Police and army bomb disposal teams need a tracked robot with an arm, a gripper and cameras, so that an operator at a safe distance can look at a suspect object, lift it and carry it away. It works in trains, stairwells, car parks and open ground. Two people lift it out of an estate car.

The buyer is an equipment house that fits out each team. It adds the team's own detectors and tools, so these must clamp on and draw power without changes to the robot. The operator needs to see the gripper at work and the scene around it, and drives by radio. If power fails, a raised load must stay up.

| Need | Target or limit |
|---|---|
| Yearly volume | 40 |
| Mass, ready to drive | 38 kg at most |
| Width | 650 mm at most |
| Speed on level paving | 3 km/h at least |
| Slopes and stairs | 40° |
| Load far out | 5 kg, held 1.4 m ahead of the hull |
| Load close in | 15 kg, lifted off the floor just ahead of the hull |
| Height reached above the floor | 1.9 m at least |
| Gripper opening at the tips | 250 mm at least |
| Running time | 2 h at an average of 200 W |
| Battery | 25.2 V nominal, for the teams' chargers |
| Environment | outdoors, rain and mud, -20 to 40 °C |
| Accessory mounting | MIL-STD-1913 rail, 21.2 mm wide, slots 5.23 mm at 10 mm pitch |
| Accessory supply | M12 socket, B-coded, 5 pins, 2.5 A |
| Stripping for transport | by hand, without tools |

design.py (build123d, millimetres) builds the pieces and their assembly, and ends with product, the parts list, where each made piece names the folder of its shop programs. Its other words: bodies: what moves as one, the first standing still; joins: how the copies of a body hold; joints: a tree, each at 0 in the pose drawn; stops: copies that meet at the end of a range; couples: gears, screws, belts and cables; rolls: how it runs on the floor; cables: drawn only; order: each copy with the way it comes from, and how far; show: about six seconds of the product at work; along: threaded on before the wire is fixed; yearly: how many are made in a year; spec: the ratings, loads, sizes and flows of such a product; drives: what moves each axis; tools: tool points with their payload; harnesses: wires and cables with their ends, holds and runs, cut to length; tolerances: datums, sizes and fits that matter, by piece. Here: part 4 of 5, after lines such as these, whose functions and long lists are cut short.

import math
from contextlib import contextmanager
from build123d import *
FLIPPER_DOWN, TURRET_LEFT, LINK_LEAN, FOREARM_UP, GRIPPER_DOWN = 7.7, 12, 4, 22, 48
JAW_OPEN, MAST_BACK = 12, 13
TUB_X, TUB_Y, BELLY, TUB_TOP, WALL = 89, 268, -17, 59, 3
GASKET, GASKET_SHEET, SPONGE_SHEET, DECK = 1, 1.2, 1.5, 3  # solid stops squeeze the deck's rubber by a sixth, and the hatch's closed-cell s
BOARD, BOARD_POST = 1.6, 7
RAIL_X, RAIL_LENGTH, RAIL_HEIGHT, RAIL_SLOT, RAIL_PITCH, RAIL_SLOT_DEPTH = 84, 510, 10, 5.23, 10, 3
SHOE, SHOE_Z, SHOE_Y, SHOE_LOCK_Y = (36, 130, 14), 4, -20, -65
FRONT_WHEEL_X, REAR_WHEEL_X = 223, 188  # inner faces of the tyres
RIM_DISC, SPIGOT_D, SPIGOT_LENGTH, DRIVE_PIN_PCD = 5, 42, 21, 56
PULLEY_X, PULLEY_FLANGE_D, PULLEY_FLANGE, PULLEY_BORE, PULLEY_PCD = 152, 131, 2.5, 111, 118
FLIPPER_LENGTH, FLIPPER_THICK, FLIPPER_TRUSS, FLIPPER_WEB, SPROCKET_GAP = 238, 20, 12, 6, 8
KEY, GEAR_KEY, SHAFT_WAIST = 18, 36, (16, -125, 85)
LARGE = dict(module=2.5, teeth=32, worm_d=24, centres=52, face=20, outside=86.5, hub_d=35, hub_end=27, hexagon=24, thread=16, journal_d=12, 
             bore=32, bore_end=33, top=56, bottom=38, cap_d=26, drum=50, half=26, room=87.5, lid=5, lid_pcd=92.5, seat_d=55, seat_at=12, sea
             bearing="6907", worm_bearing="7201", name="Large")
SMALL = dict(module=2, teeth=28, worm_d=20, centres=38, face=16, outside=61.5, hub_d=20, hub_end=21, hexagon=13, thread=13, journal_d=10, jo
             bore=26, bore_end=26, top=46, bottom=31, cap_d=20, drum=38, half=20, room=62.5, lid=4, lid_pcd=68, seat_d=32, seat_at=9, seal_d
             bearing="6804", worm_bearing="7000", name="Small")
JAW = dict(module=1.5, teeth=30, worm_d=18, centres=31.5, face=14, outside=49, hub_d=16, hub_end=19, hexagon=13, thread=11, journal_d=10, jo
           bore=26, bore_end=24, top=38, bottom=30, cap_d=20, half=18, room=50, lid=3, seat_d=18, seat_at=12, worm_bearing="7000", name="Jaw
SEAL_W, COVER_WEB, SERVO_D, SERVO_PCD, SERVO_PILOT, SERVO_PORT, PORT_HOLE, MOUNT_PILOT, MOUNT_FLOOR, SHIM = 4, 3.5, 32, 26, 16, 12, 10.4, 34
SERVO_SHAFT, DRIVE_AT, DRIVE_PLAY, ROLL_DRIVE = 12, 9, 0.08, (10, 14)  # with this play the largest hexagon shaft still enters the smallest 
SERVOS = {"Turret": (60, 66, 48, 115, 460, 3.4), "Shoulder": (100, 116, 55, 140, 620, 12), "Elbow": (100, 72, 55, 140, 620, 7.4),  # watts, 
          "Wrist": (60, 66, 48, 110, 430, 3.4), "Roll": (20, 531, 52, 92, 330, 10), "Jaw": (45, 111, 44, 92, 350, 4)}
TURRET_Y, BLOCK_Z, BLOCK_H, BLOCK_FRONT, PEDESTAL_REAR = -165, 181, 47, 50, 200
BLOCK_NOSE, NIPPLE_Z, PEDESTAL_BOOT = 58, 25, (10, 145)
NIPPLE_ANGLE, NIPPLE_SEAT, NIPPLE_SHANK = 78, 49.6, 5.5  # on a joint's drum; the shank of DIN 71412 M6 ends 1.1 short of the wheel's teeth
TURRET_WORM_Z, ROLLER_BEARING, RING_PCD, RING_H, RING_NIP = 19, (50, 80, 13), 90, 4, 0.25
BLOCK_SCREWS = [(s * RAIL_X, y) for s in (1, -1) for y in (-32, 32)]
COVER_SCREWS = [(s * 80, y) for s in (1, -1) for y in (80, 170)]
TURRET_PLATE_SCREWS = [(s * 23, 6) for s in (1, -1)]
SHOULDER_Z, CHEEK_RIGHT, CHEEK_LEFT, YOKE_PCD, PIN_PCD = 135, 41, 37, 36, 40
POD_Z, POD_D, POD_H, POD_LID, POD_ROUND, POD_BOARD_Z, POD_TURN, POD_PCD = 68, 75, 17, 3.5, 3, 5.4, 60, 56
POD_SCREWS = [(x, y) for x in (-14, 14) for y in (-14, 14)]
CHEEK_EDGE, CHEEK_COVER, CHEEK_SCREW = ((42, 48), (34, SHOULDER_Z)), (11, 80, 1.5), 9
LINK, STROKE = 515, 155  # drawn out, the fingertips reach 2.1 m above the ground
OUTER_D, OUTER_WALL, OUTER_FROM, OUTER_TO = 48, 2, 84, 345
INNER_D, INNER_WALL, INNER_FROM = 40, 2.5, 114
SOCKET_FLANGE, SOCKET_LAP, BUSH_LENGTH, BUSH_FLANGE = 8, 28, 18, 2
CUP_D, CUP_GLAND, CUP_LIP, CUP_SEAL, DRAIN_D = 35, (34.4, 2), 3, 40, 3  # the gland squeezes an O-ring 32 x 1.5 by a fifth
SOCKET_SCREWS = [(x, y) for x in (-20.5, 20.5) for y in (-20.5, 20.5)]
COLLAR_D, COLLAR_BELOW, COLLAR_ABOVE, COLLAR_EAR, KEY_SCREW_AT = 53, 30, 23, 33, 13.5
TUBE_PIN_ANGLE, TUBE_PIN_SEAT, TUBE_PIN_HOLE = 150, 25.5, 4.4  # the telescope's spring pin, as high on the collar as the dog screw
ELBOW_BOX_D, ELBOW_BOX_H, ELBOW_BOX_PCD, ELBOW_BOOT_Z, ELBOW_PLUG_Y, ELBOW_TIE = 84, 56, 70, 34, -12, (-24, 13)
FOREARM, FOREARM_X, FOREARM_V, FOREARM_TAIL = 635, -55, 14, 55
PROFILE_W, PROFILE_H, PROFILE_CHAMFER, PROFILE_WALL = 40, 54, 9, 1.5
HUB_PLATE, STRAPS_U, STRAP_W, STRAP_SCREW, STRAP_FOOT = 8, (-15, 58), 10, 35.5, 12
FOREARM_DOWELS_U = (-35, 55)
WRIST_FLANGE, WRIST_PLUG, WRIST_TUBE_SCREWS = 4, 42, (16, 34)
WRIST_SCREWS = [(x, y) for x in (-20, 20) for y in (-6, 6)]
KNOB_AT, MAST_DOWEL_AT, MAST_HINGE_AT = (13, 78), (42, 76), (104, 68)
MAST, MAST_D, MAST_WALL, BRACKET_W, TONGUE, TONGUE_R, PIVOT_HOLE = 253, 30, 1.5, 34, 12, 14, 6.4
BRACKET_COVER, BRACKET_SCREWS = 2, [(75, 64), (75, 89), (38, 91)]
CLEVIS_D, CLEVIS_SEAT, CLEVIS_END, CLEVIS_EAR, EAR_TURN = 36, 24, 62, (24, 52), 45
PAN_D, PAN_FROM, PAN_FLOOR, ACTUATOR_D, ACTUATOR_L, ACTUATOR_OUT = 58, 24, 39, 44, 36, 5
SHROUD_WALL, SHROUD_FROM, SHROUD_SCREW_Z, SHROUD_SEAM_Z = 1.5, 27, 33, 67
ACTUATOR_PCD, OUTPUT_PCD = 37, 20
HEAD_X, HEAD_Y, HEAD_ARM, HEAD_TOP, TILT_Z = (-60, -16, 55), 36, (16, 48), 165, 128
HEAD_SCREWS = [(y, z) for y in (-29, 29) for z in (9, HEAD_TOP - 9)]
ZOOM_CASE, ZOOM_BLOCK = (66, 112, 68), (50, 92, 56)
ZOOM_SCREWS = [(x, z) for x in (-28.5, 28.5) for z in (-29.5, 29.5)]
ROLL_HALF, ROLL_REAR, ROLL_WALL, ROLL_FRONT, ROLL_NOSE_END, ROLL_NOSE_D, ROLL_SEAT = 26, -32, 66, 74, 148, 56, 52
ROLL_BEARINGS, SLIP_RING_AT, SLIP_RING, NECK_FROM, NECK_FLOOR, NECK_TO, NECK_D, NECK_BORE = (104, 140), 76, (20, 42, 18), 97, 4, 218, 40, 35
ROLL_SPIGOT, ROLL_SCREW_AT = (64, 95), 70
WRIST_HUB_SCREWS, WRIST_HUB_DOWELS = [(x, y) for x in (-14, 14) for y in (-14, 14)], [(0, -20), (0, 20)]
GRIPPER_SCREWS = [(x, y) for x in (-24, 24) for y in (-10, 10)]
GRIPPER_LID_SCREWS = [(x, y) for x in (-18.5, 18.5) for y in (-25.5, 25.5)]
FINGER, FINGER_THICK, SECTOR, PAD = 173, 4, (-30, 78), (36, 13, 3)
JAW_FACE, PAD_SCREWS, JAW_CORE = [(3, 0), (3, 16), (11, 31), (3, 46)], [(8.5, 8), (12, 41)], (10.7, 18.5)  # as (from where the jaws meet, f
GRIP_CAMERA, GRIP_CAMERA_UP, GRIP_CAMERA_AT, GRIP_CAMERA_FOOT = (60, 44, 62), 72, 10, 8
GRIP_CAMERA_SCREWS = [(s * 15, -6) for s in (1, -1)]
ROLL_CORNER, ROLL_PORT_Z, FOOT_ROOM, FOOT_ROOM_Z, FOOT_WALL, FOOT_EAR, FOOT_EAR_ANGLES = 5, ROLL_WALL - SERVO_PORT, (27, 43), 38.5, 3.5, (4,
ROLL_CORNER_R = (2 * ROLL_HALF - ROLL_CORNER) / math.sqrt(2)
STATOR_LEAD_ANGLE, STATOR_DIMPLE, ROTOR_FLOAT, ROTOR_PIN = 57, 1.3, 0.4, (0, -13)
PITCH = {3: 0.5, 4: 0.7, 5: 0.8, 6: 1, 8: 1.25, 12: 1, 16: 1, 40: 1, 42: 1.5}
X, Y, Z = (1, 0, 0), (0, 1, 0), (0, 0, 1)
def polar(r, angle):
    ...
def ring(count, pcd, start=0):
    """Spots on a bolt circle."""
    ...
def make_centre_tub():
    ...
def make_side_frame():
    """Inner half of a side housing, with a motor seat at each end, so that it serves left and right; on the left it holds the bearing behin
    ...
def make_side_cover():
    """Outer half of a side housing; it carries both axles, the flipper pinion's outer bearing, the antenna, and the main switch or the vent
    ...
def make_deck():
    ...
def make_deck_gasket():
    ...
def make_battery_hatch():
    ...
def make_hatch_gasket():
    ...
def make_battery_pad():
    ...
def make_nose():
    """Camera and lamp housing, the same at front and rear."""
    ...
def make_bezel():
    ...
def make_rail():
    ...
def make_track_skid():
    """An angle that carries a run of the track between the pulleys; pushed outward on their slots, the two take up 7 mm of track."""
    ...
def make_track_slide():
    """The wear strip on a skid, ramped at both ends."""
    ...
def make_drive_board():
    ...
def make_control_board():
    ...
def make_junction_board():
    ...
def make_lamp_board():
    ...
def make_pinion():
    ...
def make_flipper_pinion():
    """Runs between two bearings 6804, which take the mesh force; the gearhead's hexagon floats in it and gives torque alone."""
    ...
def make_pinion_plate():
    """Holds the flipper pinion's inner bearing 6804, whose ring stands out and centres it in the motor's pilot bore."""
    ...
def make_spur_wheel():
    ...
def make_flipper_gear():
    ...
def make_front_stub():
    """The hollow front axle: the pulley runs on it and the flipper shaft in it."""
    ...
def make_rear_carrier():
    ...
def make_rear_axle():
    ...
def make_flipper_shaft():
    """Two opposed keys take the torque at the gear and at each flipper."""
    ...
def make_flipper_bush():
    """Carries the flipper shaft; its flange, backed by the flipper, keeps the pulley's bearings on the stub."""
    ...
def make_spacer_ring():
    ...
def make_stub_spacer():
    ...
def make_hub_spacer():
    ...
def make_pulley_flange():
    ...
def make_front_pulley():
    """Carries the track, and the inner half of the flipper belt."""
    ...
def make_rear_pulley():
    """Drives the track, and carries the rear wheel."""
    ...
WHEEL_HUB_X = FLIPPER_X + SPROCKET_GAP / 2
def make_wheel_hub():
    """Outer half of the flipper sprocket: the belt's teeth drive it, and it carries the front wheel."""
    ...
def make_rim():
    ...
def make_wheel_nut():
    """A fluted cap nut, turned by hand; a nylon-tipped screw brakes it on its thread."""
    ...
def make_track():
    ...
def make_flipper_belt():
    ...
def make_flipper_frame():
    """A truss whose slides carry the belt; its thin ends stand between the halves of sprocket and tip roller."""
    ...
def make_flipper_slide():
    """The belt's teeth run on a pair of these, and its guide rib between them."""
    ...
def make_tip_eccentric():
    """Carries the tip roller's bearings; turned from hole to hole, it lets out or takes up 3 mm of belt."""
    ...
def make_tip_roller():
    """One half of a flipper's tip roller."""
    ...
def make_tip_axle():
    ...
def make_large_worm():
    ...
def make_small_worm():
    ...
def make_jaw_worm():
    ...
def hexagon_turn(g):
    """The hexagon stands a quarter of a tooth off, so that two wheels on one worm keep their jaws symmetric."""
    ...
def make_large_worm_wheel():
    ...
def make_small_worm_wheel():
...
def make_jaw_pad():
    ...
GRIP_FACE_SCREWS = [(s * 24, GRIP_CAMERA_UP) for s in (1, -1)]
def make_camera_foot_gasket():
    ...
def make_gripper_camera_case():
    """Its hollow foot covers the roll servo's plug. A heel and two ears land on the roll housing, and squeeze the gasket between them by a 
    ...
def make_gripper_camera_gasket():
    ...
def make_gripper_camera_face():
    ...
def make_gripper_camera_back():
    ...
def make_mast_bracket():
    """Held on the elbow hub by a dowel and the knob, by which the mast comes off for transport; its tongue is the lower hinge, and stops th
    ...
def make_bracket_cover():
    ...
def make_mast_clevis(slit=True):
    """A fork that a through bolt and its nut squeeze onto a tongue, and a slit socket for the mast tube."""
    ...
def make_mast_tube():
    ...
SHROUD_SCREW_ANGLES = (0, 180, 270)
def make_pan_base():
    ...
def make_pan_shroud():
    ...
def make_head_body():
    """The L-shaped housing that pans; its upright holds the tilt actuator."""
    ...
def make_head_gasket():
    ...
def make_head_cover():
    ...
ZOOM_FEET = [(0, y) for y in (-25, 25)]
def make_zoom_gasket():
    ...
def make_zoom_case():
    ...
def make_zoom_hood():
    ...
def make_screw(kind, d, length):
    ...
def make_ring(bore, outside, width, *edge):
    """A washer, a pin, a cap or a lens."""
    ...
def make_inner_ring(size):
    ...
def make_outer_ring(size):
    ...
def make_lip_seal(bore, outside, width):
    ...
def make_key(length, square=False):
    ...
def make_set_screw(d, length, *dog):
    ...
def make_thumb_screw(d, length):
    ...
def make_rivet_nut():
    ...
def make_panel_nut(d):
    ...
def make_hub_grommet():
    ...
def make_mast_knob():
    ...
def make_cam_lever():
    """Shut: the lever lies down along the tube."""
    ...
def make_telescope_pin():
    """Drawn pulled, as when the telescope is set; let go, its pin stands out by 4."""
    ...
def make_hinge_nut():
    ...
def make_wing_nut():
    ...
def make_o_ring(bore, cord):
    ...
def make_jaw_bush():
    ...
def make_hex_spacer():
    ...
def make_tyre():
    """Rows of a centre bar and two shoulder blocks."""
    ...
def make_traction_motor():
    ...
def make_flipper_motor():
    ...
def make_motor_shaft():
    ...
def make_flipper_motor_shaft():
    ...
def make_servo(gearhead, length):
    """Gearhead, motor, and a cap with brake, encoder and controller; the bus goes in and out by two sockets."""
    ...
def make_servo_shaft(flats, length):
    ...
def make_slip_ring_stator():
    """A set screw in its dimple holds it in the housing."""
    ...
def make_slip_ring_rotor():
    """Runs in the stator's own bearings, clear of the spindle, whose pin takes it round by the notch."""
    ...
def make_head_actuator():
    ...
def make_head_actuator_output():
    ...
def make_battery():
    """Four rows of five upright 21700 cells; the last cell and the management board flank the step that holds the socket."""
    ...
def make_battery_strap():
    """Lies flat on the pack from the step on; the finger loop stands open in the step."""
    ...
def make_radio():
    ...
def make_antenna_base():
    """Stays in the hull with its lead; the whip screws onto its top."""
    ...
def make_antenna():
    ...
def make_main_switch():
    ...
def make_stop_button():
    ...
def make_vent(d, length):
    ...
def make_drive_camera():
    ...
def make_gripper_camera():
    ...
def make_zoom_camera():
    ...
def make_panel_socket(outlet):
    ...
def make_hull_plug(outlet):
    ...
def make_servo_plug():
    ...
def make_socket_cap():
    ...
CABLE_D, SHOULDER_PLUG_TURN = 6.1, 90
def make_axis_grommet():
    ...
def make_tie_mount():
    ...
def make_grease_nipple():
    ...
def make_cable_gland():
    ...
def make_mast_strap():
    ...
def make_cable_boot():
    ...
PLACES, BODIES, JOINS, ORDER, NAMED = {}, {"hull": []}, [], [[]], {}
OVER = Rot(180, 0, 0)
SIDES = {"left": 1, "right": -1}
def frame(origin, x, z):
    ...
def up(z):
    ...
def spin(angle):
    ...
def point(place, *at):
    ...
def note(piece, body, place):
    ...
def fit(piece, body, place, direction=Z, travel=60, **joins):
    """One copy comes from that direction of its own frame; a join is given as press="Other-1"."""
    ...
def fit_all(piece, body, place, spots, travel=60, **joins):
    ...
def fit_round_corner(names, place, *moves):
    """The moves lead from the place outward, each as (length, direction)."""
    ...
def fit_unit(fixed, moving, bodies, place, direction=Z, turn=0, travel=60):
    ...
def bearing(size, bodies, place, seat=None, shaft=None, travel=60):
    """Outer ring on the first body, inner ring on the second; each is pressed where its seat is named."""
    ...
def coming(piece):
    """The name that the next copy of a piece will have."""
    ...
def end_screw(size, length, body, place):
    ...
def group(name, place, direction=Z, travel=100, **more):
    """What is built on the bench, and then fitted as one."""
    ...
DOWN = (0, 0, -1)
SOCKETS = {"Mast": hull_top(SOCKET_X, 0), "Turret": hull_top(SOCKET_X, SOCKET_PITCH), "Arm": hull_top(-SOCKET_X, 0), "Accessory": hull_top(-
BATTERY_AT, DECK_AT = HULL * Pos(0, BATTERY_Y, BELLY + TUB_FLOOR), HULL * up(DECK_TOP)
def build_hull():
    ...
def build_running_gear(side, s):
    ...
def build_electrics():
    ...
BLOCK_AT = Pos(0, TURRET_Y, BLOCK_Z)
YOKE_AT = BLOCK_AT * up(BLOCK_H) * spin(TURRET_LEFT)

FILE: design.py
POD_AT = YOKE_AT * frame((-CHEEK_RIGHT, 0, POD_Z), (0, -1, 0), (-1, 0, 0)) * spin(POD_TURN)
LINK_AT = YOKE_AT * up(SHOULDER_Z) * Rot(LINK_LEAN, 0, 0)
TUBE_AT = LINK_AT * Pos(0, LARGE["centres"])
FOREARM_AT = LINK_AT * up(LINK) * Rot(-LINK_LEAN - FOREARM_UP, 0, 0)
HUB_AT = FOREARM_AT * frame((-LARGE["hub_end"], 0, 0), (0, -1, 0), (-1, 0, 0))
WRIST_AXIS = FOREARM_AT * Pos(0, -FOREARM, FOREARM_V + SMALL["centres"])
WRIST_AT = WRIST_AXIS * Rot(FOREARM_UP + GRIPPER_DOWN, 0, 0)
ROLL_AT = WRIST_AT * frame((0, 0, 0), X, (0, -1, 0))
GRIPPER_AT = ROLL_AT * frame((0, 0, NECK_TO + MOUNT_FLOOR + JAW["top"]), X, Y)
MAST_AT = FOREARM_AT * Pos(-LARGE["hub_end"] - HUB_PLATE - BRACKET_W / 2, -MAST_HINGE_AT[0], MAST_HINGE_AT[1]) * Rot(FOREARM_UP - MAST_BACK, 0, 0)
MAST_STRAP_AT = MAST_AT * up(MAST / 2) * spin(45)
PAN_AT = MAST_AT * up(MAST) * Rot(MAST_BACK, 0, 0)
HEAD_AT = PAN_AT * up(PAN_FLOOR + ACTUATOR_L + ACTUATOR_OUT)
TILT_AT = HEAD_AT * frame((HEAD_X[1] - WALL - ACTUATOR_L, 0, TILT_Z), (0, -1, 0), X)
ZOOM_AT = HEAD_AT * Pos(HEAD_X[1] - WALL + ACTUATOR_OUT + ZOOM_CASE[0] / 2, 0, TILT_Z)

# Each worm gear: its set, its frame (wheel on z, worm toward +x, motor toward +y), and how the motor is turned in it
GEARS = {"turret": (LARGE, BLOCK_AT * frame((0, 0, TURRET_WORM_Z), (-1, 0, 0), DOWN), 180),
         "shoulder": (LARGE, LINK_AT * frame((0, 0, 0), Y, X), 90),
         "elbow": (LARGE, LINK_AT * frame((0, 0, LINK), Y, (-1, 0, 0)), 0),
         "wrist": (SMALL, WRIST_AXIS * frame((FOREARM_X, 0, 0), DOWN, X), 180),
         "jaws": (JAW, GRIPPER_AT * Pos(-JAW["centres"], 0), 0)}
BOX_AT = GEARS["elbow"][1] * up(-LARGE["half"]) * OVER
ROLL_SERVO_AT = ROLL_AT * up(ROLL_WALL) * OVER * spin(-90)


def mount_of(joint):
    g, place, turn = GEARS[joint]
    return place * frame((g["centres"], g["top"], 0), X, Y) * spin(turn)


def port(servo, angle, turn=0, r=SERVO_D / 2):
    """Where a plug sits in a servo's side socket; unturned, its cable leaves along the servo, away from the output."""
    return servo * frame((*polar(r, angle), SERVO_PORT), Z, (*polar(1, angle), 0)) * spin(turn)


def outward(place, angle, r, z):
    return place * frame((*polar(r, angle), z), Z, (*polar(1, angle), 0))


def servo_of(joint):
    return mount_of(joint) * up(MOUNT_FLOOR)


def fit_wheel_bearing(g, place, bodies, seat, wheel):
    """The bearing on the side of a worm wheel that the frame's z points to."""
    bearing(g["bearing"], bodies, place * up(g["half"] - SEAL_W) * OVER, seat, wheel)


def worm_line(joint):
    g, place, _ = GEARS[joint]
    return place * frame((g["centres"], 0, 0), X, Y)


def fit_worm_housing(joint, piece, body, place):
    """The worm's far bearing slides down the relieved bore by hand, before the wheel goes in."""
    g, line, rotor = GEARS[joint][0], worm_line(joint), f"{joint} worm"
    NAMED[f"{joint} housing"] = housing = fit(piece, body, place)
    NAMED[rotor] = coming(f"{g['name']} worm")
    bearing(g["worm_bearing"], (body, rotor), line * up(-g["bore_end"]), shaft=NAMED[rotor], travel=110)
    return housing


def fit_worm_wheel(joint, housing, cover, bodies, angle):
    """Ram and anvil reach the inner rings through the seals' empty seats, so the seals go in last."""
    g, place, _ = GEARS[joint]
    piece = f"{g['name']} worm wheel"
    NAMED[f"{joint} wheel"] = coming(piece)
    fit_wheel_bearing(g, place * OVER, bodies, fit_worm_housing(joint, housing, bodies[0], place), NAMED[f"{joint} wheel"])
    fit(piece, bodies[1], place * spin(angle - hexagon_turn(g)), travel=70)
    with group(f"{joint} cover", place, travel=40):  # the gear is packed with grease, and the cover bedded in flange sealant; neither is drawn
        fit_wheel_bearing(g, place, bodies, lid := fit(cover, bodies[0], place), NAMED[f"{joint} wheel"])
    fit_all("Countersunk screw M3x10", bodies[0], place * up(g["half"] - 0.04), ring(4, g["lid_pcd"], 45) + [(-g["lid_pcd"] / 2, 0)])
    for side, seat in ((place, lid), (place * OVER, NAMED[f"{joint} housing"])):
        fit(f"Lip seal {g['hub_d']}x{g['seal_d']}", bodies[0], side * up(g["half"] - SEAL_W), press=seat)
    if g is LARGE:
        fit("Grease nipple", bodies[0], outward(place, NIPPLE_ANGLE, NIPPLE_SEAT, 0))
    return angle - hexagon_turn(g)


def fit_worm(joint, body, wheel_angle, mount, servo, far=None):
    """The worm takes its near bearing on the bench, is screwed in through the wheel's teeth, and is pressed into the far one against an anvil in the end cap's empty seat."""
    g, _, turn = GEARS[joint]
    size, rotor, line, angle = g["name"], f"{joint} worm", worm_line(joint), 180 - wheel_angle * g["teeth"]
    with group(rotor, line, travel=110, lead=math.pi * g["module"], at=point(line)):
        fit(f"{size} worm", rotor, line * spin(angle))
        bearing(g["worm_bearing"], (body, rotor), line * up(g["journal_at"]), shaft=NAMED[rotor])
    fit(f"End cap {g['cap_d']}", body, line * up(SEAL_W - (far or g["bottom"])) * OVER, press=NAMED[f"{joint} housing"])
    fit(f"{size} sleeve", body, line * up(g["bore_end"]))
    fit(f"Shim {g['bore']}", body, line * up(g["top"] - 2 - SHIM))
    with group(f"{joint} motor", line, travel=40):
        seat = fit(mount, body, mount_of(joint))
        if joint in ("shoulder", "elbow"):
            fit("Servo O-ring", body, servo_of(joint) * up(0.75))
        NAMED[joint] = fit_unit(f"{servo} servo", f"{servo} servo shaft", (body, rotor), servo_of(joint), turn=angle - turn, travel=90)
        fit_all("Cap screw M3x10", body, mount_of(joint) * up(1.5) * OVER, ring(4, SERVO_PCD, 45))
        if joint == "shoulder":
            fit("Lip seal 32x40", body, mount_of(joint) * up(SOCKET_COLLAR + SOCKET_LAP - SEAL_W), travel=110, press=seat)


def build_turret():
    for s in SIDES.values():
        shoe = DECK_AT * Pos(s * RAIL_X, TURRET_Y, SHOE_Z)
        fit("Rail shoe", "hull", shoe, (0, -1, 0), 200)
        fit("Rail screw", "hull", shoe * Pos(0, SHOE_LOCK_Y, RAIL_HEIGHT - RAIL_SLOT_DEPTH - SHOE_Z + 12))
    fit("Pedestal floor", "hull", BLOCK_AT * up(-WALL))
    with group("turret", BLOCK_AT):
        fit_worm_housing("turret", "Turret block", "hull", BLOCK_AT)
        top, wheel = BLOCK_AT * up(BLOCK_H), YOKE_AT * up(TURRET_WORM_Z - BLOCK_H)
        bearing("RB5013", ("hull", "turret"), top * up(-ROLLER_BEARING[2]))
        fit("Lip seal 58x72", "hull", top, press=fit("Bearing ring", "hull", top))
        fit_all("Button screw M4x12", "hull", top * up(RING_H), ring(8, RING_PCD, 22.5))
        fit("Grease nipple", "hull", outward(BLOCK_AT, -90, BLOCK_NOSE, NIPPLE_Z))
        fit("Yoke", "turret", YOKE_AT)
        NAMED["turret wheel"] = fit("Turret worm wheel", "turret", wheel, DOWN)
        fit_all("Cap screw M6x35", "turret", wheel * up(2) * OVER, ring(6, YOKE_PCD))
        fit_worm("turret", "hull", -TURRET_LEFT, "Turret motor plate", "Turret", BLOCK_FRONT)
        fit_all("Cap screw M4x12", "hull", servo_of("turret"), TURRET_PLATE_SCREWS)
    fit_all("Cap screw M5x30", "hull", BLOCK_AT * up(20), BLOCK_SCREWS)
    fit_plug("turret in", "hull", port(servo_of("turret"), 0, 0), NAMED["turret"][0])
    with group("pedestal cover", BLOCK_AT, travel=60):
        fit_boot("pedestal", "hull", BLOCK_AT * Pos(*PEDESTAL_BOOT, BLOCK_H), fit("Pedestal cover", "hull", BLOCK_AT))
    fit_all("Cap screw M3x10", "hull", BLOCK_AT * up(7), COVER_SCREWS)


def fit_plug(name, body, place, socket):
    NAMED[name] = fit("Servo plug", body, place, travel=25, press=socket), place  # it latches, and a pull on its sleeve frees it


def fit_boot(name, body, place, wall):
    NAMED[name] = fit("Cable boot", body, place, travel=12, glue=wall), place


def fit_tube_screws(body, z):
    for angle in TUBE_SCREW_ANGLES:
        fit("Button screw M4x6", body, outward(TUBE_AT, angle, OUTER_D / 2, z), travel=20)


def build_link():
    with group("shoulder", YOKE_AT):
        angle = fit_worm_wheel("shoulder", "Joint housing", "Joint cover", ("link", "turret"), -LINK_LEAN)
        fit_worm("shoulder", "link", angle, "Shoulder socket", "Shoulder")
        fit_all("Cap screw M5x16", "link", mount_of("shoulder") * up(SOCKET_FLANGE), SOCKET_SCREWS)
    pin = YOKE_AT * frame((-CHEEK_RIGHT, 0, SHOULDER_Z), Y, X)
    fit("Cable way cover", "turret", YOKE_AT * CABLE_WAY_SEAT, DOWN, glue="Yoke-1")  # the pin's flange and the pod are bedded on it in flange sealant, which isn't drawn
    fit("Shoulder pin", "turret", pin, DOWN, 100, press=NAMED["shoulder wheel"])
    JOINS.append(["Shoulder pin-1", "Yoke-1", "press"])
    fit("End cap 17", "turret", pin * up(CHEEK_RIGHT + CHEEK_LEFT - SEAL_W), press="Shoulder pin-1")
    fit("Cheek cover", "turret", edge := YOKE_AT * CHEEK_FRONT.location, glue="Yoke-1")
    fit("Button screw M4x6", "turret", edge * Pos(0, -CHEEK_SCREW, CHEEK_COVER[2]))
    fit_all("Button screw M4x12", "turret", pin * up(-5) * OVER, [(y, -z) for y, z in PIN_SCREWS])
    NAMED["pin"] = fit("Axis grommet", "turret", mouth := pin * up(-5) * OVER, glue="Shoulder pin-1"), mouth
    pod = fit("Pod", "turret", POD_AT)
    fit_all("Button screw M4x10", "turret", POD_AT * up(2), ring(2, POD_PCD, -POD_TURN))
    fit("Junction board", "turret", POD_AT * up(POD_BOARD_Z))
    fit_all("Hex spacer", "turret", POD_AT * up(POD_BOARD_Z + BOARD), POD_SCREWS)
    fit_boot("pod", "turret", outward(POD_AT, 90, POD_D / 2, POD_PORT_Z), pod)
    fit("Pod vent", "turret", outward(POD_AT, -90, POD_D / 2, 7), travel=20)
    fit("Outer tube", "link", TUBE_AT * up(OUTER_FROM), travel=160, glue="Shoulder socket-1")
    fit_tube_screws("link", OUTER_FROM + SOCKET_LAP / 2)
    with group("inner tube", TUBE_AT, travel=260):
        inner = fit("Inner tube", "upper link", TUBE_AT * up(INNER_FROM))
        fit("Guide bush", "upper link", TUBE_AT * up(INNER_FROM), DOWN, glue=inner)
    collar = TUBE_AT * up(OUTER_TO)
    fit("Top bush", "link", collar, travel=130)
    fit("Tube wiper", "link", collar * up(BUSH_FLANGE), travel=130)
    fit("Clamp collar", "link", collar, travel=140, clamp="Outer tube-1")
    fit("Cap screw M5x20", "link", collar * frame((10, -COLLAR_EAR, -COLLAR_BELOW / 2), DOWN, X))
    fit("Cam lever", "link", collar * frame((10, -COLLAR_EAR, KEY_SCREW_AT), DOWN, X))
    fit("Dog screw", "link", outward(collar, 90, KEY_SCREW_R, KEY_SCREW_AT))
    fit("Telescope pin", "link", outward(collar, TUBE_PIN_ANGLE, TUBE_PIN_SEAT, KEY_SCREW_AT))
    with group("elbow", TUBE_AT, travel=170):
        angle = fit_worm_wheel("elbow", "Joint housing", "Joint cover", ("upper link", "forearm"), LINK_LEAN + FOREARM_UP)
        fit_worm("elbow", "upper link", angle, "Elbow socket", "Elbow")
        fit_all("Cap screw M5x16", "upper link", mount_of("elbow") * up(SOCKET_FLANGE), SOCKET_SCREWS)
    JOINS.append(["Elbow socket-1", inner, "glue"])
    fit_tube_screws("upper link", LINK - OUTER_FROM - SOCKET_LAP / 2)
    fit_plug("shoulder in", "link", port(servo_of("shoulder"), 90, SHOULDER_PLUG_TURN), NAMED["shoulder"][0])
    fit_plug("shoulder out", "link", port(servo_of("shoulder"), 0), NAMED["shoulder"][0])
    fit_plug("elbow in", "upper link", port(servo_of("elbow"), 0), NAMED["elbow"][0])
    fit_plug("elbow out", "upper link", port(servo_of("elbow"), 90), NAMED["elbow"][0])


def build_forearm():
    with group("elbow hub", HUB_AT, travel=70):
        hub = fit("Elbow hub", "forearm", HUB_AT, press=NAMED["elbow wheel"])
        fit_all("Dowel 8x12", "forearm", HUB_AT, [(u, FOREARM_V) for u in FOREARM_DOWELS_U], press=hub)
    screw = fit("Hub screw", "forearm", far := HUB_AT * up(-2 * LARGE["hub_end"]) * OVER)
    fit("Hub grommet", "forearm", far * up(6), press=screw)
    socket = mount_of("wrist")
    with group("forearm", HUB_AT):
        angle = fit_worm_wheel("wrist", "Wrist housing", "Wrist cover", ("forearm", "wrist"), FOREARM_UP + GRIPPER_DOWN)
        fit_worm("wrist", "forearm", angle, "Wrist socket", "Wrist")
        fit_all("Cap screw M4x50", "forearm", socket * up(WRIST_PLUG), WRIST_SCREWS, 140)
        tube = fit("Forearm tube", "forearm", socket * up(WRIST_FLANGE), travel=140)
        for angle in (0, 180):
            fit_all("Button screw M4x10", "forearm", outward(socket, angle, PROFILE_H / 2, 0), [(z, 0) for z in WRIST_TUBE_SCREWS])
        fit_plug("wrist out", "forearm", port(servo_of("wrist"), 90), NAMED["wrist"][0])
    for u in STRAPS_U:
        fit("Forearm strap", "forearm", HUB_AT * frame((u, FOREARM_V, HUB_PLATE), Y, X), Y, clamp=tube)
    NAMED["straps"] = fit_all("Cap screw M5x20", "forearm", HUB_AT * up(HUB_PLATE + STRAP_FOOT), strap_spots())[-1]
    fit("Forearm cap", "forearm", socket * up(WRIST_FLANGE + FOREARM_TUBE), glue=tube)  # once the wrist's lead has been led from the open tail through the hub
    with group("elbow box", BOX_AT, travel=60):
        fit_boot("elbow box", "upper link", outward(BOX_AT, -90, ELBOW_BOX_D / 2, ELBOW_BOOT_Z), fit("Elbow box", "upper link", BOX_AT))
    fit_all("Cap screw M4x12", "upper link", BOX_AT * up(4), ring(3, ELBOW_BOX_PCD, 60), 80)


def build_gripper():
    g, jaws = JAW, {"jaws": -1, "second jaw": 1}
    case = fit_worm_housing("jaws", "Gripper case", "gripper", GRIPPER_AT)
    pivots = {body: GRIPPER_AT * Pos(s * g["centres"], 0) * spin(s * JAW_OPEN) for body, s in jaws.items()}
    for body, s in jaws.items():
        fit("Jaw bush", "gripper", pivots[body] * OVER * up(g["seat_at"]), DOWN, press=case)
        NAMED[f"{body} wheel"] = fit("Jaw sector", body, pivots[body] * spin(60 + s * 60 - hexagon_turn(g)))
    with group("gripper lid", GRIPPER_AT, travel=40):
        lid = fit("Gripper lid", "gripper", GRIPPER_AT)
        for body in jaws:
            fit("Jaw bush", "gripper", pivots[body] * up(g["seat_at"]), DOWN, press=lid)
    fit_all("Countersunk screw M3x10", "gripper", GRIPPER_AT * up(g["half"] - 0.04), GRIPPER_LID_SCREWS)
    fit_worm("jaws", "gripper", -JAW_OPEN - hexagon_turn(g), "Jaw motor plate", "Jaw")
    corners = [Vector(spot) for spot in on_finger(JAW_FACE)]
    for body, s in jaws.items():
        pivot, sector = pivots[body] * Rot(0, 90 - s * 90, 0), NAMED[f"{body} wheel"]
        fit("Finger", body, pivot * up(-g["hub_end"] - FINGER_THICK), DOWN, press=sector)
        with group(f"block of the {body}", pivot, travel=60):
            block = fit("Jaw block", body, pivot)
            for a, b, share in zip(corners, corners[1:], (0.5, 0.44, 0.56)):
                fit("Jaw pad", body, pivot * frame(a + (b - a) * share, Z, Vector(Z).cross(b - a)), travel=10, glue=block)
        fit("Finger", body, pivot * up(g["hub_end"]), press=sector)
        for face, flip in ((pivot, 1), (pivot * OVER, -1)):
            end_screw(6, 12, body, face * up(g["hub_end"] + FINGER_THICK))
            fit_all("Button screw M4x10", body, face * up(g["hub_end"] + FINGER_THICK), [(x, flip * y) for x, y in on_finger(PAD_SCREWS)])


def build_wrist():
    hub = WRIST_AT * frame((FOREARM_X + SMALL["hub_end"], 0, 0), DOWN, X)
    with group("roll unit", hub, travel=60):
        fit("Roll housing", "wrist", ROLL_AT)
        NAMED["wrist roll"] = fit_unit("Roll servo", "Roll servo shaft", ("wrist", "gripper"), ROLL_SERVO_AT, turn=90, travel=140)
        fit_all("Cap screw M3x10", "wrist", ROLL_AT * up(ROLL_FRONT - 3.5), ring(4, SERVO_PCD, 45))
        fit("End cap 35", "wrist", ROLL_AT * up(ROLL_REAR + SEAL_W) * OVER, press="Roll housing-1")
        fit_unit("Slip ring stator", "Slip ring rotor", ("wrist", "gripper"), ROLL_AT * up(SLIP_RING_AT))
        fit("Stator screw", "wrist", outward(ROLL_AT, 0, SLIP_RING[1] / 2 - STATOR_DIMPLE + 6, STATOR_SCREW_Z), travel=20)
        with group("roll spindle", ROLL_AT, travel=40):
            nose = fit("Roll nose", "wrist", ROLL_AT)
            bearing("6808", ("wrist", "gripper"), ROLL_AT * up(ROLL_BEARINGS[0] + 7) * OVER, shaft="Roll spindle-1")
            fit("Roll spacer", "gripper", ROLL_AT * up(ROLL_BEARINGS[0] + 7))
            bearing("6808", ("wrist", "gripper"), ROLL_AT * up(ROLL_BEARINGS[1]), nose, "Roll spindle-1")
            spindle = fit("Roll spindle", "gripper", ROLL_AT, travel=80)
            fit("Dowel 3x10", "gripper", ROLL_AT * Pos(*ROTOR_PIN, NECK_FROM + NECK_FLOOR) * OVER, press=spindle)
            fit("Lock nut", "gripper", ROLL_AT * up(ROLL_BEARINGS[0]) * OVER)  # with thread lock
        for angle in ROLL_SCREW_ANGLES:
            fit("Button screw M4x10", "wrist", outward(ROLL_AT, angle, ROLL_NOSE_D / 2, ROLL_SCREW_AT), travel=20)
        fit_all("Dowel 5x12", "wrist", hub * up(WRIST_HUB + 6) * OVER, WRIST_HUB_DOWELS, press="Roll housing-1")
        fit("Wrist hub", "wrist", hub, DOWN, press=NAMED["wrist wheel"])
        fit_all("Cap screw M4x12", "wrist", hub * up(4.2) * OVER, WRIST_HUB_SCREWS)
    end_screw(6, 12, "wrist", hub * up(-2 * SMALL["hub_end"]) * OVER)
    with group("gripper", ROLL_AT, travel=120):
        build_gripper()
    for x, y in GRIPPER_SCREWS:
        seat = ROLL_AT * Pos(x, y, NECK_TO - 6) * OVER
        fit_round_corner([note("Cap screw M4x20", "gripper", seat)], seat, (25, Z), (math.copysign(40, x), X))
    fit_plug("roll in", "wrist", port(ROLL_SERVO_AT, 0), NAMED["wrist roll"][0])
    fit("Camera foot gasket", "wrist", ROLL_AT * frame((0, ROLL_HALF, FOOT_ROOM_Z), X, Y), glue="Roll housing-1")
    fit("Gripper camera case", "wrist", ROLL_AT, Y)
    for angle in FOOT_EAR_ANGLES:
        fit("Button screw M4x12", "wrist", outward(ROLL_AT, angle, ROLL_CORNER_R + FOOT_EAR[0], ROLL_PORT_Z), travel=20)
    fit_all("Cap screw M4x16", "wrist", ROLL_AT * frame((0, ROLL_HALF + GRIP_CAMERA_FOOT, 0), (-1, 0, 0), Y), GRIP_CAMERA_SCREWS, 90)
    face, back = (ROLL_AT * up(GRIP_CAMERA_AT + z) for z in (GRIP_CAMERA[2] - WALL, 0))
    with group("gripper camera", face):
        plate = fit("Gripper camera face", "wrist", face)
        fit("Gripper camera gasket", "wrist", face * up(-GASKET_SHEET), DOWN, glue=plate)
        fit("Gripper camera", "wrist", face * Pos(0, GRIP_CAMERA_UP), DOWN, glue=plate)
    fit_all("Tapping screw M2.9x9.5", "wrist", face * up(WALL), GRIP_FACE_SCREWS)
    with group("gripper camera back", back, DOWN, 40):
        plate, gland = fit("Gripper camera back", "wrist", back), back * Pos(0, GRIP_CAMERA_UP) * OVER
        fit("Gripper camera gasket", "wrist", back * up(WALL), glue=plate)
        NAMED["gripper camera"] = fit("Cable gland", "wrist", gland), gland
        fit("Panel nut M12", "wrist", back * Pos(0, GRIP_CAMERA_UP, WALL))
    fit_all("Tapping screw M2.9x9.5", "wrist", back * Rot(0, 180, 0), GRIP_FACE_SCREWS)


def build_mast():
    fit("Dowel 6x12", "forearm", HUB_AT * Pos(*MAST_DOWEL_AT, 1.5), press="Elbow hub-1")
    fit("Mast bracket", "forearm", HUB_AT * up(HUB_PLATE))
    fit("Bracket cover", "forearm", HUB_AT * up(HUB_PLATE + BRACKET_W - BRACKET_COVER))
    fit_all("Button screw M3x8", "forearm", HUB_AT * up(HUB_PLATE + BRACKET_W), BRACKET_SCREWS)
    fit("Mast knob", "forearm", HUB_AT * Pos(*KNOB_AT, HUB_PLATE + BRACKET_W))
    ends = MAST_AT, MAST_AT * up(MAST) * OVER
    with group("mast", MAST_AT, travel=50):
        tube = fit("Mast tube", "mast", MAST_AT * up(CLEVIS_SEAT))
        fit("Mast strap", "mast", MAST_STRAP_AT, travel=120, tie=tube)
        for end in ends:
            fit("Mast clevis", "mast", end, DOWN, clamp=tube)
            fit("Cap screw M4x16", "mast", end * spin(EAR_TURN) * frame((CLEVIS_EAR[0], 8, CLEVIS_EAR[1]), X, Y))
    with group("camera head", PAN_AT, travel=50):
        fit("Pan base", "pan base", PAN_AT)
        NAMED["pan"] = fit_unit("Head actuator", "Head actuator output", ("pan base", "head"), PAN_AT * up(PAN_FLOOR))
        fit_all("Cap screw M3x10", "pan base", PAN_AT * up(PAN_FLOOR - 5) * OVER, ring(4, ACTUATOR_PCD, 45))
        fit("Pan shroud", "pan base", PAN_AT)
        for angle in SHROUD_SCREW_ANGLES:
            fit("Button screw M3x6", "pan base", outward(PAN_AT, angle, PAN_D / 2, SHROUD_SCREW_Z), travel=20)
        fit_plug("head in", "pan base", port(PAN_AT * up(PAN_FLOOR), 90, 180, ACTUATOR_D / 2), NAMED["pan"][0])
        head = fit("Head body", "head", HEAD_AT)
        fit_all("Button screw M3x10", "head", HEAD_AT * up(2 * WALL), ring(4, OUTPUT_PCD, 45))
        fit("End cap 26", "head", HEAD_AT * up(HEAD_ARM[1] - SEAL_W), press=head)
        NAMED["tilt"] = fit_unit("Head actuator", "Head actuator output", ("head", "zoom camera"), TILT_AT, DOWN)
        fit_all("Button screw M3x8", "head", TILT_AT * up(ACTUATOR_L + WALL), ring(4, ACTUATOR_PCD, 45))
        case = fit("Zoom case", "zoom camera", ZOOM_AT, X, 90)
        output = TILT_AT * up(ACTUATOR_L + ACTUATOR_OUT)
        fit_all("Button screw M3x6", "zoom camera", output * up(WALL), ring(4, OUTPUT_PCD, 45), 80)
        fit("End cap 26", "zoom camera", output * up(ZOOM_CASE[0] - SEAL_W), press=case)
        fit("Zoom camera", "zoom camera", ZOOM_AT, (0, -1, 0), 110)
        fit_all("Button screw M3x10", "zoom camera", ZOOM_AT * up(-ZOOM_CASE[2] / 2) * OVER, ZOOM_FEET, 20)
        front = ZOOM_AT * frame((0, -ZOOM_CASE[1] / 2, 0), X, (0, -1, 0))
        fit("Zoom gasket", "zoom camera", front * up(-GASKET), glue=case)
        fit("Camera window", "zoom camera", front * up(WALL), glue=fit("Zoom hood", "zoom camera", front))
        fit_all("Tapping screw M2.9x9.5", "zoom camera", front * up(WALL), ZOOM_SCREWS)
        lid = HEAD_AT * frame((HEAD_X[0] - GASKET, 0, 0), (0, -1, 0), (-1, 0, 0))
        fit("Head gasket", "head", lid * up(-GASKET), glue=head)
        fit("Head cover", "head", lid)
        fit_all("Tapping screw M2.9x9.5", "head", lid * up(WALL), HEAD_SCREWS)
    for end, nut in zip(ends, ("Hinge nut", "Wing nut")):
        fit("Cap screw M6x40", "mast", outward(end, 180, CLEVIS_D / 2 - 2, 0))
        fit(nut, "mast", outward(end, 0, CLEVIS_D / 2 - 2, 0))
    for name in ("Mast", "Arm", "Turret"):
        NAMED[f"{name} plug"] = fit(f"{name} plug", "hull", SOCKETS[name], travel=20)
    with group("pod lid", POD_AT, travel=40):
        fit("Pod gasket", "turret", POD_AT * up(POD_H - SPONGE_SHEET), DOWN, glue=fit("Pod lid", "turret", POD_AT * up(POD_H)))
    fit_all("Button screw M3x8", "turret", POD_AT * up(POD_H + POD_LID), POD_SCREWS)


build_hull()
for side_and_sign in SIDES.items():
    build_running_gear(*side_and_sign)
build_electrics()
build_turret()
build_link()
build_forearm()
build_wrist()
build_mast()


def copies(piece, shape):
    return [place * shape for place in PLACES[piece]]


if __name__ == "__main__":
    assembly = Compound(children=[
        *copies("Centre tub", make_centre_tub()),  # Centre tub
        *copies("Side frame", make_side_frame()),  # Side frame
        *copies("Dowel 5x16", make_ring(0, 5, 16, 0.5)),  # Dowel 5x16
        *copies("Arm panel socket", make_panel_socket("Arm")),  # Arm panel socket
        *copies("Mast panel socket", make_panel_socket("Mast")),  # Mast panel socket
        *copies("Turret panel socket", make_panel_socket("Turret")),  # Turret panel socket
        *copies("Accessory panel socket", make_panel_socket("Accessory")),  # Accessory panel socket
        *copies("Traction motor", make_traction_motor()),  # Traction motor
        *copies("Traction motor shaft", make_motor_shaft()),  # Traction motor shaft
        *copies("Button screw M5x12, thread lock", make_screw("Button", 5, 12)),  # Button screw M5x12, thread lock
        *copies("Pinion", make_pinion()),  # Pinion
        *copies("Large washer M5", make_ring(5.3, 15, 1.2)),  # Large washer M5
        *copies("Button screw M5x10, thread lock", make_screw("Button", 5, 10)),  # Button screw M5x10, thread lock
        *copies("Flipper motor", make_flipper_motor()),  # Flipper motor
        *copies("Flipper motor shaft", make_flipper_motor_shaft()),  # Flipper motor shaft
        *copies("Pinion plate", make_pinion_plate()),  # Pinion plate
        *copies("Button screw M5x16, thread lock", make_screw("Button", 5, 16)),  # Button screw M5x16, thread lock
        *copies("Flipper pinion", make_flipper_pinion()),  # Flipper pinion
        *copies("Radio", make_radio()),  # Radio
        *copies("Cap screw M5x16, thread lock", make_screw("Cap", 5, 16)),  # Cap screw M5x16, thread lock
        *copies("Flipper shaft", make_flipper_shaft()),  # Flipper shaft
        *copies("Gear key", make_key(GEAR_KEY)),  # Gear key
        *copies("Flipper key", make_key(FLIPPER_THICK, square=True)),  # Flipper key
        *copies("Flipper gear", make_flipper_gear()),  # Flipper gear
        *copies("Key", make_key(KEY)),  # Key
        *copies("Spur wheel", make_spur_wheel()),  # Spur wheel
        *copies("Set screw, thread lock", make_set_screw(5, 5)),  # Set screw, thread lock
        *copies("Side cover", make_side_cover()),  # Side cover
        *copies("Antenna base", make_antenna_base()),  # Antenna base
        *copies("Front stub", make_front_stub()),  # Front stub
        *copies("Rear carrier", make_rear_carrier()),  # Rear carrier
        *copies("Lip seal 20x28", make_lip_seal(20, 28, SEAL_W)),  # Lip seal 20x28

        *copies("Bearing 6004 outer", make_outer_ring("6004")),  # Bearing 6004 outer
        *copies("Bearing 6004 inner", make_inner_ring("6004")),  # Bearing 6004 inner
        *copies("Rear axle", make_rear_axle()),  # Rear axle
        *copies("Lip seal 28x42", make_lip_seal(28, 42, 7)),  # Lip seal 28x42
        *copies("Spacer ring", make_spacer_ring()),  # Spacer ring
        *copies("Large washer M8", make_ring(8.4, 24, 2)),  # Large washer M8
        *copies("Button screw M8x16, thread lock", make_screw("Button", 8, 16)),  # Button screw M8x16, thread lock
        *copies("Track skid", make_track_skid()),  # Track skid
        *copies("Track slide", make_track_slide()),  # Track slide
        *copies("Countersunk screw M3x8, thread lock", make_screw("Countersunk", 3, 8)),  # Countersunk screw M3x8, thread lock
        *copies("Cap screw M4x35, thread lock", make_screw("Cap", 4, 35)),  # Cap screw M4x35, thread lock
        *copies("Cap screw M4x40, thread lock", make_screw("Cap", 4, 40)),  # Cap screw M4x40, thread lock
        *copies("Front pulley", make_front_pulley()),  # Front pulley
        *copies("Pulley flange", make_pulley_flange()),  # Pulley flange
        *copies("Bearing 6907 outer", make_outer_ring("6907")),  # Bearing 6907 outer
        *copies("Bearing 6907 inner", make_inner_ring("6907")),  # Bearing 6907 inner
        *copies("Stub spacer", make_stub_spacer()),  # Stub spacer
        *copies("Rear pulley", make_rear_pulley()),  # Rear pulley
        *copies("Dowel 6x12", make_ring(0, 6, 12, 0.5)),  # Dowel 6x12
        *copies("Track", make_track()),  # Track
        *copies("Flipper bush", make_flipper_bush()),  # Flipper bush
        *copies("Flipper frame", make_flipper_frame()),  # Flipper frame
        *copies("Flipper slide", make_flipper_slide()),  # Flipper slide
        *copies("Tip eccentric", make_tip_eccentric()),  # Tip eccentric
        *copies("Bearing 688 outer", make_outer_ring("688")),  # Bearing 688 outer
        *copies("Bearing 688 inner", make_inner_ring("688")),  # Bearing 688 inner
        *copies("Tip roller", make_tip_roller()),  # Tip roller
        *copies("Tip axle", make_tip_axle()),  # Tip axle
        *copies("Flipper belt", make_flipper_belt()),  # Flipper belt
        *copies("Wheel hub", make_wheel_hub()),  # Wheel hub
        *copies("Bearing 6804 outer", make_outer_ring("6804")),  # Bearing 6804 outer
        *copies("Bearing 6804 inner", make_inner_ring("6804")),  # Bearing 6804 inner
        *copies("Hub spacer", make_hub_spacer()),  # Hub spacer
        *copies("Rim", make_rim()),  # Rim
        *copies("Tyre", make_tyre()),  # Tyre
        *copies("Wheel nut", make_wheel_nut()),  # Wheel nut
        *copies("Nut brake", make_set_screw(4, 10)),  # Nut brake
        *copies("Nose", make_nose()),  # Nose
        *copies("Lamp board", make_lamp_board()),  # Lamp board
        *copies("Button screw M3x6", make_screw("Button", 3, 6)),  # Button screw M3x6
        *copies("Lamp lens", make_ring(0, 20, 7)),  # Lamp lens
        *copies("Flood lens", make_ring(0, 26, 8)),  # Flood lens
        *copies("Camera O-ring", make_o_ring(20, 1.5)),  # Camera O-ring
        *copies("Drive camera", make_drive_camera()),  # Drive camera
        *copies("Bezel", make_bezel()),  # Bezel
        *copies("Button screw M3x10", make_screw("Button", 3, 10)),  # Button screw M3x10
        *copies("Drive board", make_drive_board()),  # Drive board
        *copies("Control board", make_control_board()),  # Control board
        *copies("Tie mount", make_tie_mount()),  # Tie mount
        *copies("Main switch", make_main_switch()),  # Main switch
        *copies("Vent", make_vent(16, 7)),  # Vent
        *copies("Antenna", make_antenna()),  # Antenna
        *copies("Deck gasket", make_deck_gasket()),  # Deck gasket
        *copies("Deck", make_deck()),  # Deck
        *copies("Rivet nut", make_rivet_nut()),  # Rivet nut
        *copies("Stop button", make_stop_button()),  # Stop button
        *copies("Panel nut M16", make_panel_nut(16)),  # Panel nut M16
        *copies("Panel nut M12", make_panel_nut(12)),  # Panel nut M12
        *copies("Button screw M4x12", make_screw("Button", 4, 12)),  # Button screw M4x12
        *copies("Rail", make_rail()),  # Rail
        *copies("Cap screw M5x20, thread lock", make_screw("Cap", 5, 20)),  # Cap screw M5x20, thread lock
        *copies("Battery", make_battery()),  # Battery
        *copies("Battery strap", make_battery_strap()),  # Battery strap
        *copies("Battery hatch", make_battery_hatch()),  # Battery hatch
        *copies("Hatch gasket", make_hatch_gasket()),  # Hatch gasket
        *copies("Battery pad", make_battery_pad()),  # Battery pad
        *copies("Washer M4", make_ring(4.3, 9, 0.8)),  # Washer M4
        *copies("Thumb screw", make_thumb_screw(4, 10)),  # Thumb screw
        *copies("Rail shoe", make_rail_shoe()),  # Rail shoe
        *copies("Rail screw", make_thumb_screw(5, 12)),  # Rail screw
        *copies("Pedestal floor", make_pedestal_floor()),  # Pedestal floor
        *copies("Turret block", make_turret_block()),  # Turret block
        *copies("End cap 26", make_ring(0, 26.15, SEAL_W, 0.4)),  # End cap 26
        *copies("Bearing 7201 outer", make_outer_ring("7201")),  # Bearing 7201 outer
        *copies("Bearing 7201 inner", make_inner_ring("7201")),  # Bearing 7201 inner
        *copies("Bearing RB5013 outer", make_outer_ring("RB5013")),  # Bearing RB5013 outer
        *copies("Bearing RB5013 inner", make_inner_ring("RB5013")),  # Bearing RB5013 inner
        *copies("Bearing ring", make_bearing_ring()),  # Bearing ring
        *copies("Lip seal 58x72", make_lip_seal(58, 72, SEAL_W)),  # Lip seal 58x72
        *copies("Grease nipple", make_grease_nipple()),  # Grease nipple
        *copies("Yoke", make_yoke()),  # Yoke
        *copies("Turret worm wheel", make_turret_worm_wheel()),  # Turret worm wheel
        *copies("Cap screw M6x35, thread lock", make_screw("Cap", 6, 35)),  # Cap screw M6x35, thread lock
        *copies("Large worm", make_large_worm()),  # Large worm
        *copies("Large sleeve", make_large_sleeve()),  # Large sleeve
        *copies("Shim 32", make_ring(22, 32, SHIM)),  # Shim 32
        *copies("Turret motor plate", make_turret_motor_plate()),  # Turret motor plate
        *copies("Turret servo", make_servo(*SERVOS["Turret"][2:4])),  # Turret servo
        *copies("Turret servo shaft", make_servo_shaft(*LARGE["drive"])),  # Turret servo shaft
        *copies("Cap screw M3x10", make_screw("Cap", 3, 10)),  # Cap screw M3x10
        *copies("Cap screw M4x12, thread lock", make_screw("Cap", 4, 12)),  # Cap screw M4x12, thread lock
        *copies("Cap screw M5x30", make_screw("Cap", 5, 30)),  # Cap screw M5x30
        *copies("Servo plug", make_servo_plug()),  # Servo plug
        *copies("Pedestal cover", make_pedestal_cover()),  # Pedestal cover
        *copies("Joint housing", make_joint_housing()),  # Joint housing
        *copies("Lip seal 35x45", make_lip_seal(35, 45, SEAL_W)),  # Lip seal 35x45
        *copies("Large worm wheel", make_large_worm_wheel()),  # Large worm wheel
        *copies("Joint cover", make_joint_cover()),  # Joint cover
        *copies("Countersunk screw M3x10", make_screw("Countersunk", 3, 10)),  # Countersunk screw M3x10
        *copies("Shoulder socket", make_shoulder_socket()),  # Shoulder socket
        *copies("Servo O-ring", make_o_ring(SERVO_D, 1.5)),  # Servo O-ring
        *copies("Lip seal 32x40", make_lip_seal(SERVO_D, CUP_SEAL, SEAL_W)),  # Lip seal 32x40
        *copies("Shoulder servo", make_servo(*SERVOS["Shoulder"][2:4])),  # Shoulder servo
        *copies("Shoulder servo shaft", make_servo_shaft(*LARGE["drive"])),  # Shoulder servo shaft
        *copies("Shoulder pin", make_shoulder_pin()),  # Shoulder pin
        *copies("Cable way cover", make_cable_way_cover()),  # Cable way cover
        *copies("Cheek cover", make_cheek_cover()),  # Cheek cover
        *copies("End cap 17", make_ring(0, 17.15, SEAL_W, 0.4)),  # End cap 17
        *copies("Axis grommet", make_axis_grommet()),  # Axis grommet
        *copies("Pod", make_pod()),  # Pod
        *copies("Pod vent", make_vent(5, 4)),  # Pod vent
        *copies("Button screw M4x10, thread lock", make_screw("Button", 4, 10)),  # Button screw M4x10, thread lock
        *copies("Junction board", make_junction_board()),  # Junction board
        *copies("Hex spacer", make_hex_spacer()),  # Hex spacer
        *copies("Cable boot", make_cable_boot()),  # Cable boot
        *copies("Outer tube", make_outer_tube()),  # Outer tube
        *copies("Button screw M4x6, thread lock", make_screw("Button", 4, 6)),  # Button screw M4x6, thread lock
        *copies("Inner tube", make_inner_tube()),  # Inner tube
        *copies("Guide bush", make_guide_bush()),  # Guide bush
        *copies("Top bush", make_top_bush()),  # Top bush
        *copies("Tube wiper", make_tube_wiper()),  # Tube wiper
        *copies("Clamp collar", make_clamp_collar()),  # Clamp collar
        *copies("Cam lever", make_cam_lever()),  # Cam lever
        *copies("Dog screw", make_set_screw(8, 8, 5.5, 4)),  # Dog screw
        *copies("Telescope pin", make_telescope_pin()),  # Telescope pin
        *copies("Elbow socket", make_elbow_socket()),  # Elbow socket
        *copies("Elbow servo", make_servo(*SERVOS["Elbow"][2:4])),  # Elbow servo
        *copies("Elbow servo shaft", make_servo_shaft(*LARGE["drive"])),  # Elbow servo shaft
        *copies("Elbow hub", make_elbow_hub()),  # Elbow hub
        *copies("Dowel 8x12", make_ring(0, 8, 12, 0.8)),  # Dowel 8x12
        *copies("Hub screw", make_hub_screw()),  # Hub screw
        *copies("Hub grommet", make_hub_grommet()),  # Hub grommet
        *copies("Elbow box", make_elbow_box()),  # Elbow box
        *copies("Wrist housing", make_wrist_housing()),  # Wrist housing
        *copies("End cap 20", make_ring(0, 20.15, SEAL_W, 0.4)),  # End cap 20
        *copies("Bearing 7000 outer", make_outer_ring("7000")),  # Bearing 7000 outer
        *copies("Bearing 7000 inner", make_inner_ring("7000")),  # Bearing 7000 inner
        *copies("Small worm wheel", make_small_worm_wheel()),  # Small worm wheel
        *copies("Wrist cover", make_wrist_cover()),  # Wrist cover
        *copies("Small worm", make_small_worm()),  # Small worm
        *copies("Small sleeve", make_small_sleeve()),  # Small sleeve
        *copies("Shim 26", make_ring(19, 26, SHIM)),  # Shim 26
        *copies("Wrist socket", make_wrist_socket()),  # Wrist socket
        *copies("Wrist servo", make_servo(*SERVOS["Wrist"][2:4])),  # Wrist servo
        *copies("Wrist servo shaft", make_servo_shaft(*SMALL["drive"])),  # Wrist servo shaft
        *copies("Cap screw M4x50", make_screw("Cap", 4, 50)),  # Cap screw M4x50
        *copies("Forearm tube", make_forearm_tube()),  # Forearm tube
        *copies("Forearm cap", make_forearm_cap()),  # Forearm cap
        *copies("Forearm strap", make_forearm_strap()),  # Forearm strap
        *copies("Roll housing", make_roll_housing()),  # Roll housing
        *copies("Roll servo", make_servo(*SERVOS["Roll"][2:4])),  # Roll servo
        *copies("Roll servo shaft", make_servo_shaft(*ROLL_DRIVE)),  # Roll servo shaft
        *copies("End cap 35", make_ring(0, 35.15, SEAL_W, 0.4)),  # End cap 35
        *copies("Roll nose", make_roll_nose()),  # Roll nose
        *copies("Bearing 6808 outer", make_outer_ring("6808")),  # Bearing 6808 outer
        *copies("Bearing 6808 inner", make_inner_ring("6808")),  # Bearing 6808 inner
        *copies("Roll spacer", make_roll_spacer()),  # Roll spacer
        *copies("Slip ring stator", make_slip_ring_stator()),  # Slip ring stator
        *copies("Slip ring rotor", make_slip_ring_rotor()),  # Slip ring rotor
        *copies("Stator screw, thread lock", make_set_screw(4, 6)),  # Stator screw, thread lock
        *copies("Dowel 3x10", make_ring(0, 3, 10, 0.3)),  # Dowel 3x10
        *copies("Roll spindle", make_roll_spindle()),  # Roll spindle
        *copies("Lock nut", make_lock_nut()),  # Lock nut
        *copies("Dowel 5x12", make_ring(0, 5, 12, 0.5)),  # Dowel 5x12
        *copies("Wrist hub", make_wrist_hub()),  # Wrist hub
        *copies("Large washer M6", make_ring(6.4, 18, 1.6)),  # Large washer M6
        *copies("Button screw M6x12, thread lock", make_screw("Button", 6, 12)),  # Button screw M6x12, thread lock
        *copies("Gripper case", make_gripper_case()),  # Gripper case
        *copies("Jaw bush", make_jaw_bush()),  # Jaw bush
        *copies("Jaw sector", make_jaw_sector()),  # Jaw sector
        *copies("Jaw worm", make_jaw_worm()),  # Jaw worm
        *copies("Jaw sleeve", make_jaw_sleeve()),  # Jaw sleeve
        *copies("Gripper lid", make_gripper_lid()),  # Gripper lid
        *copies("Jaw motor plate", make_jaw_motor_plate()),  # Jaw motor plate
        *copies("Jaw servo", make_servo(*SERVOS["Jaw"][2:4])),  # Jaw servo
        *copies("Jaw servo shaft", make_servo_shaft(*JAW["drive"])),  # Jaw servo shaft
        *copies("Finger", make_finger()),  # Finger
        *copies("Jaw block", make_jaw_block()),  # Jaw block
        *copies("Jaw pad", make_jaw_pad()),  # Jaw pad
        *copies("Cap screw M4x20", make_screw("Cap", 4, 20)),  # Cap screw M4x20
        *copies("Gripper camera case", make_gripper_camera_case()),  # Gripper camera case
        *copies("Cap screw M4x16", make_screw("Cap", 4, 16)),  # Cap screw M4x16
        *copies("Gripper camera face", make_gripper_camera_face()),  # Gripper camera face
        *copies("Gripper camera gasket", make_gripper_camera_gasket()),  # Gripper camera gasket
        *copies("Gripper camera back", make_gripper_camera_back()),  # Gripper camera back
        *copies("Cable gland", make_cable_gland()),  # Cable gland
        *copies("Gripper camera", make_gripper_camera()),  # Gripper camera
        *copies("Tapping screw M2.9x9.5", make_screw("Tapping", 2.9, 9.5)),  # Tapping screw M2.9x9.5
        *copies("Camera foot gasket", make_camera_foot_gasket()),  # Camera foot gasket
        *copies("Mast bracket", make_mast_bracket()),  # Mast bracket
        *copies("Bracket cover", make_bracket_cover()),  # Bracket cover
        *copies("Mast knob", make_mast_knob()),  # Mast knob
        *copies("Mast tube", make_mast_tube()),  # Mast tube
        *copies("Mast strap", make_mast_strap()),  # Mast strap
        *copies("Mast clevis", make_mast_clevis()),  # Mast clevis
        *copies("Pan base", make_pan_base()),  # Pan base
        *copies("Pan shroud", make_pan_shroud()),  # Pan shroud
        *copies("Head actuator", make_head_actuator()),  # Head actuator
        *copies("Head actuator output", make_head_actuator_output()),  # Head actuator output
        *copies("Head body", make_head_body()),  # Head body
        *copies("Button screw M3x8, thread lock", make_screw("Button", 3, 8)),  # Button screw M3x8, thread lock
        *copies("Zoom case", make_zoom_case()),  # Zoom case
        *copies("Zoom camera", make_zoom_camera()),  # Zoom camera
        *copies("Zoom gasket", make_zoom_gasket()),  # Zoom gasket
        *copies("Zoom hood", make_zoom_hood()),  # Zoom hood
        *copies("Camera window", make_ring(0, 50, 2)),  # Camera window
        *copies("Head gasket", make_head_gasket()),  # Head gasket
        *copies("Head cover", make_head_cover()),  # Head cover
        *copies("Hinge nut", make_hinge_nut()),  # Hinge nut
        *copies("Cap screw M6x40", make_screw("Cap", 6, 40)),  # Cap screw M6x40
        *copies("Wing nut", make_wing_nut()),  # Wing nut
        *copies("Arm plug", make_hull_plug("Arm")),  # Arm plug
        *copies("Mast plug", make_hull_plug("Mast")),  # Mast plug
        *copies("Turret plug", make_hull_plug("Turret")),  # Turret plug
        *copies("Socket cap", make_socket_cap()),  # Socket cap
        *copies("Pod gasket", make_pod_gasket()),  # Pod gasket
        *copies("Pod lid", make_pod_lid()),  # Pod lid
    ])

# ---------------------------------------------------------------- pieces
AL, AL7, STEEL, IRON = "aluminium 6061-T6", "aluminium 7075-T6", "alloy steel 42CrMo4", "ductile iron"
GREEN, BLACK, OLIVE, GREY = "#5c6f4c paint", "#1c1d20 anodised", "#45443a anodised", "#6d706f plastic"
MADE = [
    (AL, GREEN, "Centre tub, Side frame, Side cover, Deck, Battery hatch"),
    (AL, BLACK, "Nose, Bezel, Rail, Track skid, Rear carrier, Front pulley, Rear pulley, Wheel hub, Rim, Wheel nut, Rail shoe, Pedestal floor, Turret block, Bearing ring, "
                "Turret motor plate, Pod, Pod lid, Joint housing, Joint cover, Clamp collar, Wrist socket, Wrist housing, Wrist cover, Roll housing, "
                "Roll nose, Jaw motor plate, Gripper case, Gripper lid, Jaw block, Mast bracket, Mast clevis, Mast tube, Pulley flange, Cable way cover, Cheek cover, Bracket cover"),
    (AL, OLIVE, "Forearm tube"),
    (AL, "#5a5c5c anodised", "Pan base, Pan shroud"),
    (AL7, BLACK, "Front stub, Flipper frame, Yoke, Shoulder socket, Elbow socket, Outer tube, Inner tube, Elbow hub, Hub screw, Wrist hub, Roll spindle, Finger"),
    (AL7, "aluminium", "Large sleeve, Small sleeve, Jaw sleeve, Spacer ring, Stub spacer, Hub spacer, Roll spacer, Pinion plate"),
    ("case-hardening steel 16MnCr5", "blackened steel", "Pinion, Flipper pinion, Spur wheel, Flipper gear"),
    (AL7, BLACK, "Shoulder pin, Tip eccentric, Forearm strap, Lock nut"),
    (STEEL, "steel", "Rear axle, Flipper shaft, Large worm, Small worm, Jaw worm"),
    ("stainless steel 303", "stainless steel", "Tip axle"),
    ("phosphor bronze", "bronze", "Large worm wheel"),  # the gear bronze CuSn12Ni2, continuously cast
    (IRON, "blackened steel", "Small worm wheel, Turret worm wheel, Jaw sector"),  # these worms slide at under 0.2 m/s, where DIN 3996 allows iron
    ("acetal (POM)", "black plastic", "Flipper bush, Tip roller, Track slide, Flipper slide, Top bush"),
    ("phenolic laminate", "brown plastic", "Guide bush"),
    ("rubber EPDM", "black rubber", "Deck gasket, Jaw pad, Gripper camera gasket, Head gasket, Zoom gasket, Tube wiper"),
    ("foam", "dark grey foam", "Battery pad, Hatch gasket, Pod gasket, Camera foot gasket"),
    ("PA12", "#1c1d20 paint", "Pedestal cover, Elbow box, Forearm cap, Gripper camera case, Gripper camera face, Gripper camera back, Zoom hood"),
    ("PA12", GREY, "Head body, Head cover, Zoom case"),
    ("FR4", "green plastic", "Drive board, Control board, Lamp board, Junction board"),
]
PIECES = {name: {"folder": name.lower().replace(" ", "_"), "material": material, "finish": finish} for material, finish, names in MADE for name in names.split(", ")}


def thread(male, d, z0, z1, spots=((0, 0),)):
    return [{"male": male, "d": d, "pitch": PITCH[d], "from": [*spot, z0], "to": [*spot, z1]} for spot in spots]


def buy(piece, name, grams, finish="steel", material="steel", threads=None):
    PIECES[piece] = {"bought": name, "grams": grams, "finish": finish, "material": material, **({"threads": threads} if threads else {})}


for piece_name, seat_z in (("Rear pulley", REAR_WHEEL_X + 1 - PULLEY_X), ("Wheel hub", FRONT_WHEEL_X + 1 - WHEEL_HUB_X)):
    PIECES[piece_name]["threads"] = thread(True, SPIGOT_D, seat_z + 8, seat_z + SPIGOT_LENGTH)
PIECES["Wheel nut"]["threads"] = thread(False, SPIGOT_D, 0, 18)
PIECES["Roll spindle"]["threads"] = thread(True, NECK_D, NECK_FROM, ROLL_BEARINGS[0] - 1)
PIECES["Lock nut"]["threads"] = thread(False, NECK_D, 0, 6)
PIECES["Hub screw"]["threads"] = thread(True, 16, -2, -12)
PIECES["Elbow hub"]["threads"] = thread(False, 16, 0.3 - 2 * LARGE["hub_end"], 14.3 - 2 * LARGE["hub_end"])

STANDARDS = {"Cap": "ISO4762 M", "Button": "ISO7380 M", "Countersunk": "ISO10642 M", "Tapping": "TAPPING "}
for piece_name in PLACES:
    screw_kind, _, screw_size = piece_name.split(",")[0].partition(" screw M")
    if screw_size:
        PIECES[piece_name] = {"bought": STANDARDS[screw_kind] + screw_size, "finish": "stainless steel"}
PIECES |= {f"Dowel {size}": {"bought": f"ISO2338 {size}"} for size in ("3x10", "5x12", "5x16", "6x12", "8x12")}
PIECES |= {"Set screw, thread lock": {"bought": "ISO4026 M5x5"}, "Washer M4": {"bought": "ISO7089 M4"}, "Camera O-ring": {"bought": "ORING 20x1.5"},
           "Servo O-ring": {"bought": "ORING 32x1.5"}, "Stator screw, thread lock": {"bought": "ISO4026 M4x6"}, "Hinge nut": {"bought": "ISO7040 M6", "finish": "stainless steel"},
           "Wing nut": {"bought": "DIN315 M6", "finish": "stainless steel"}}
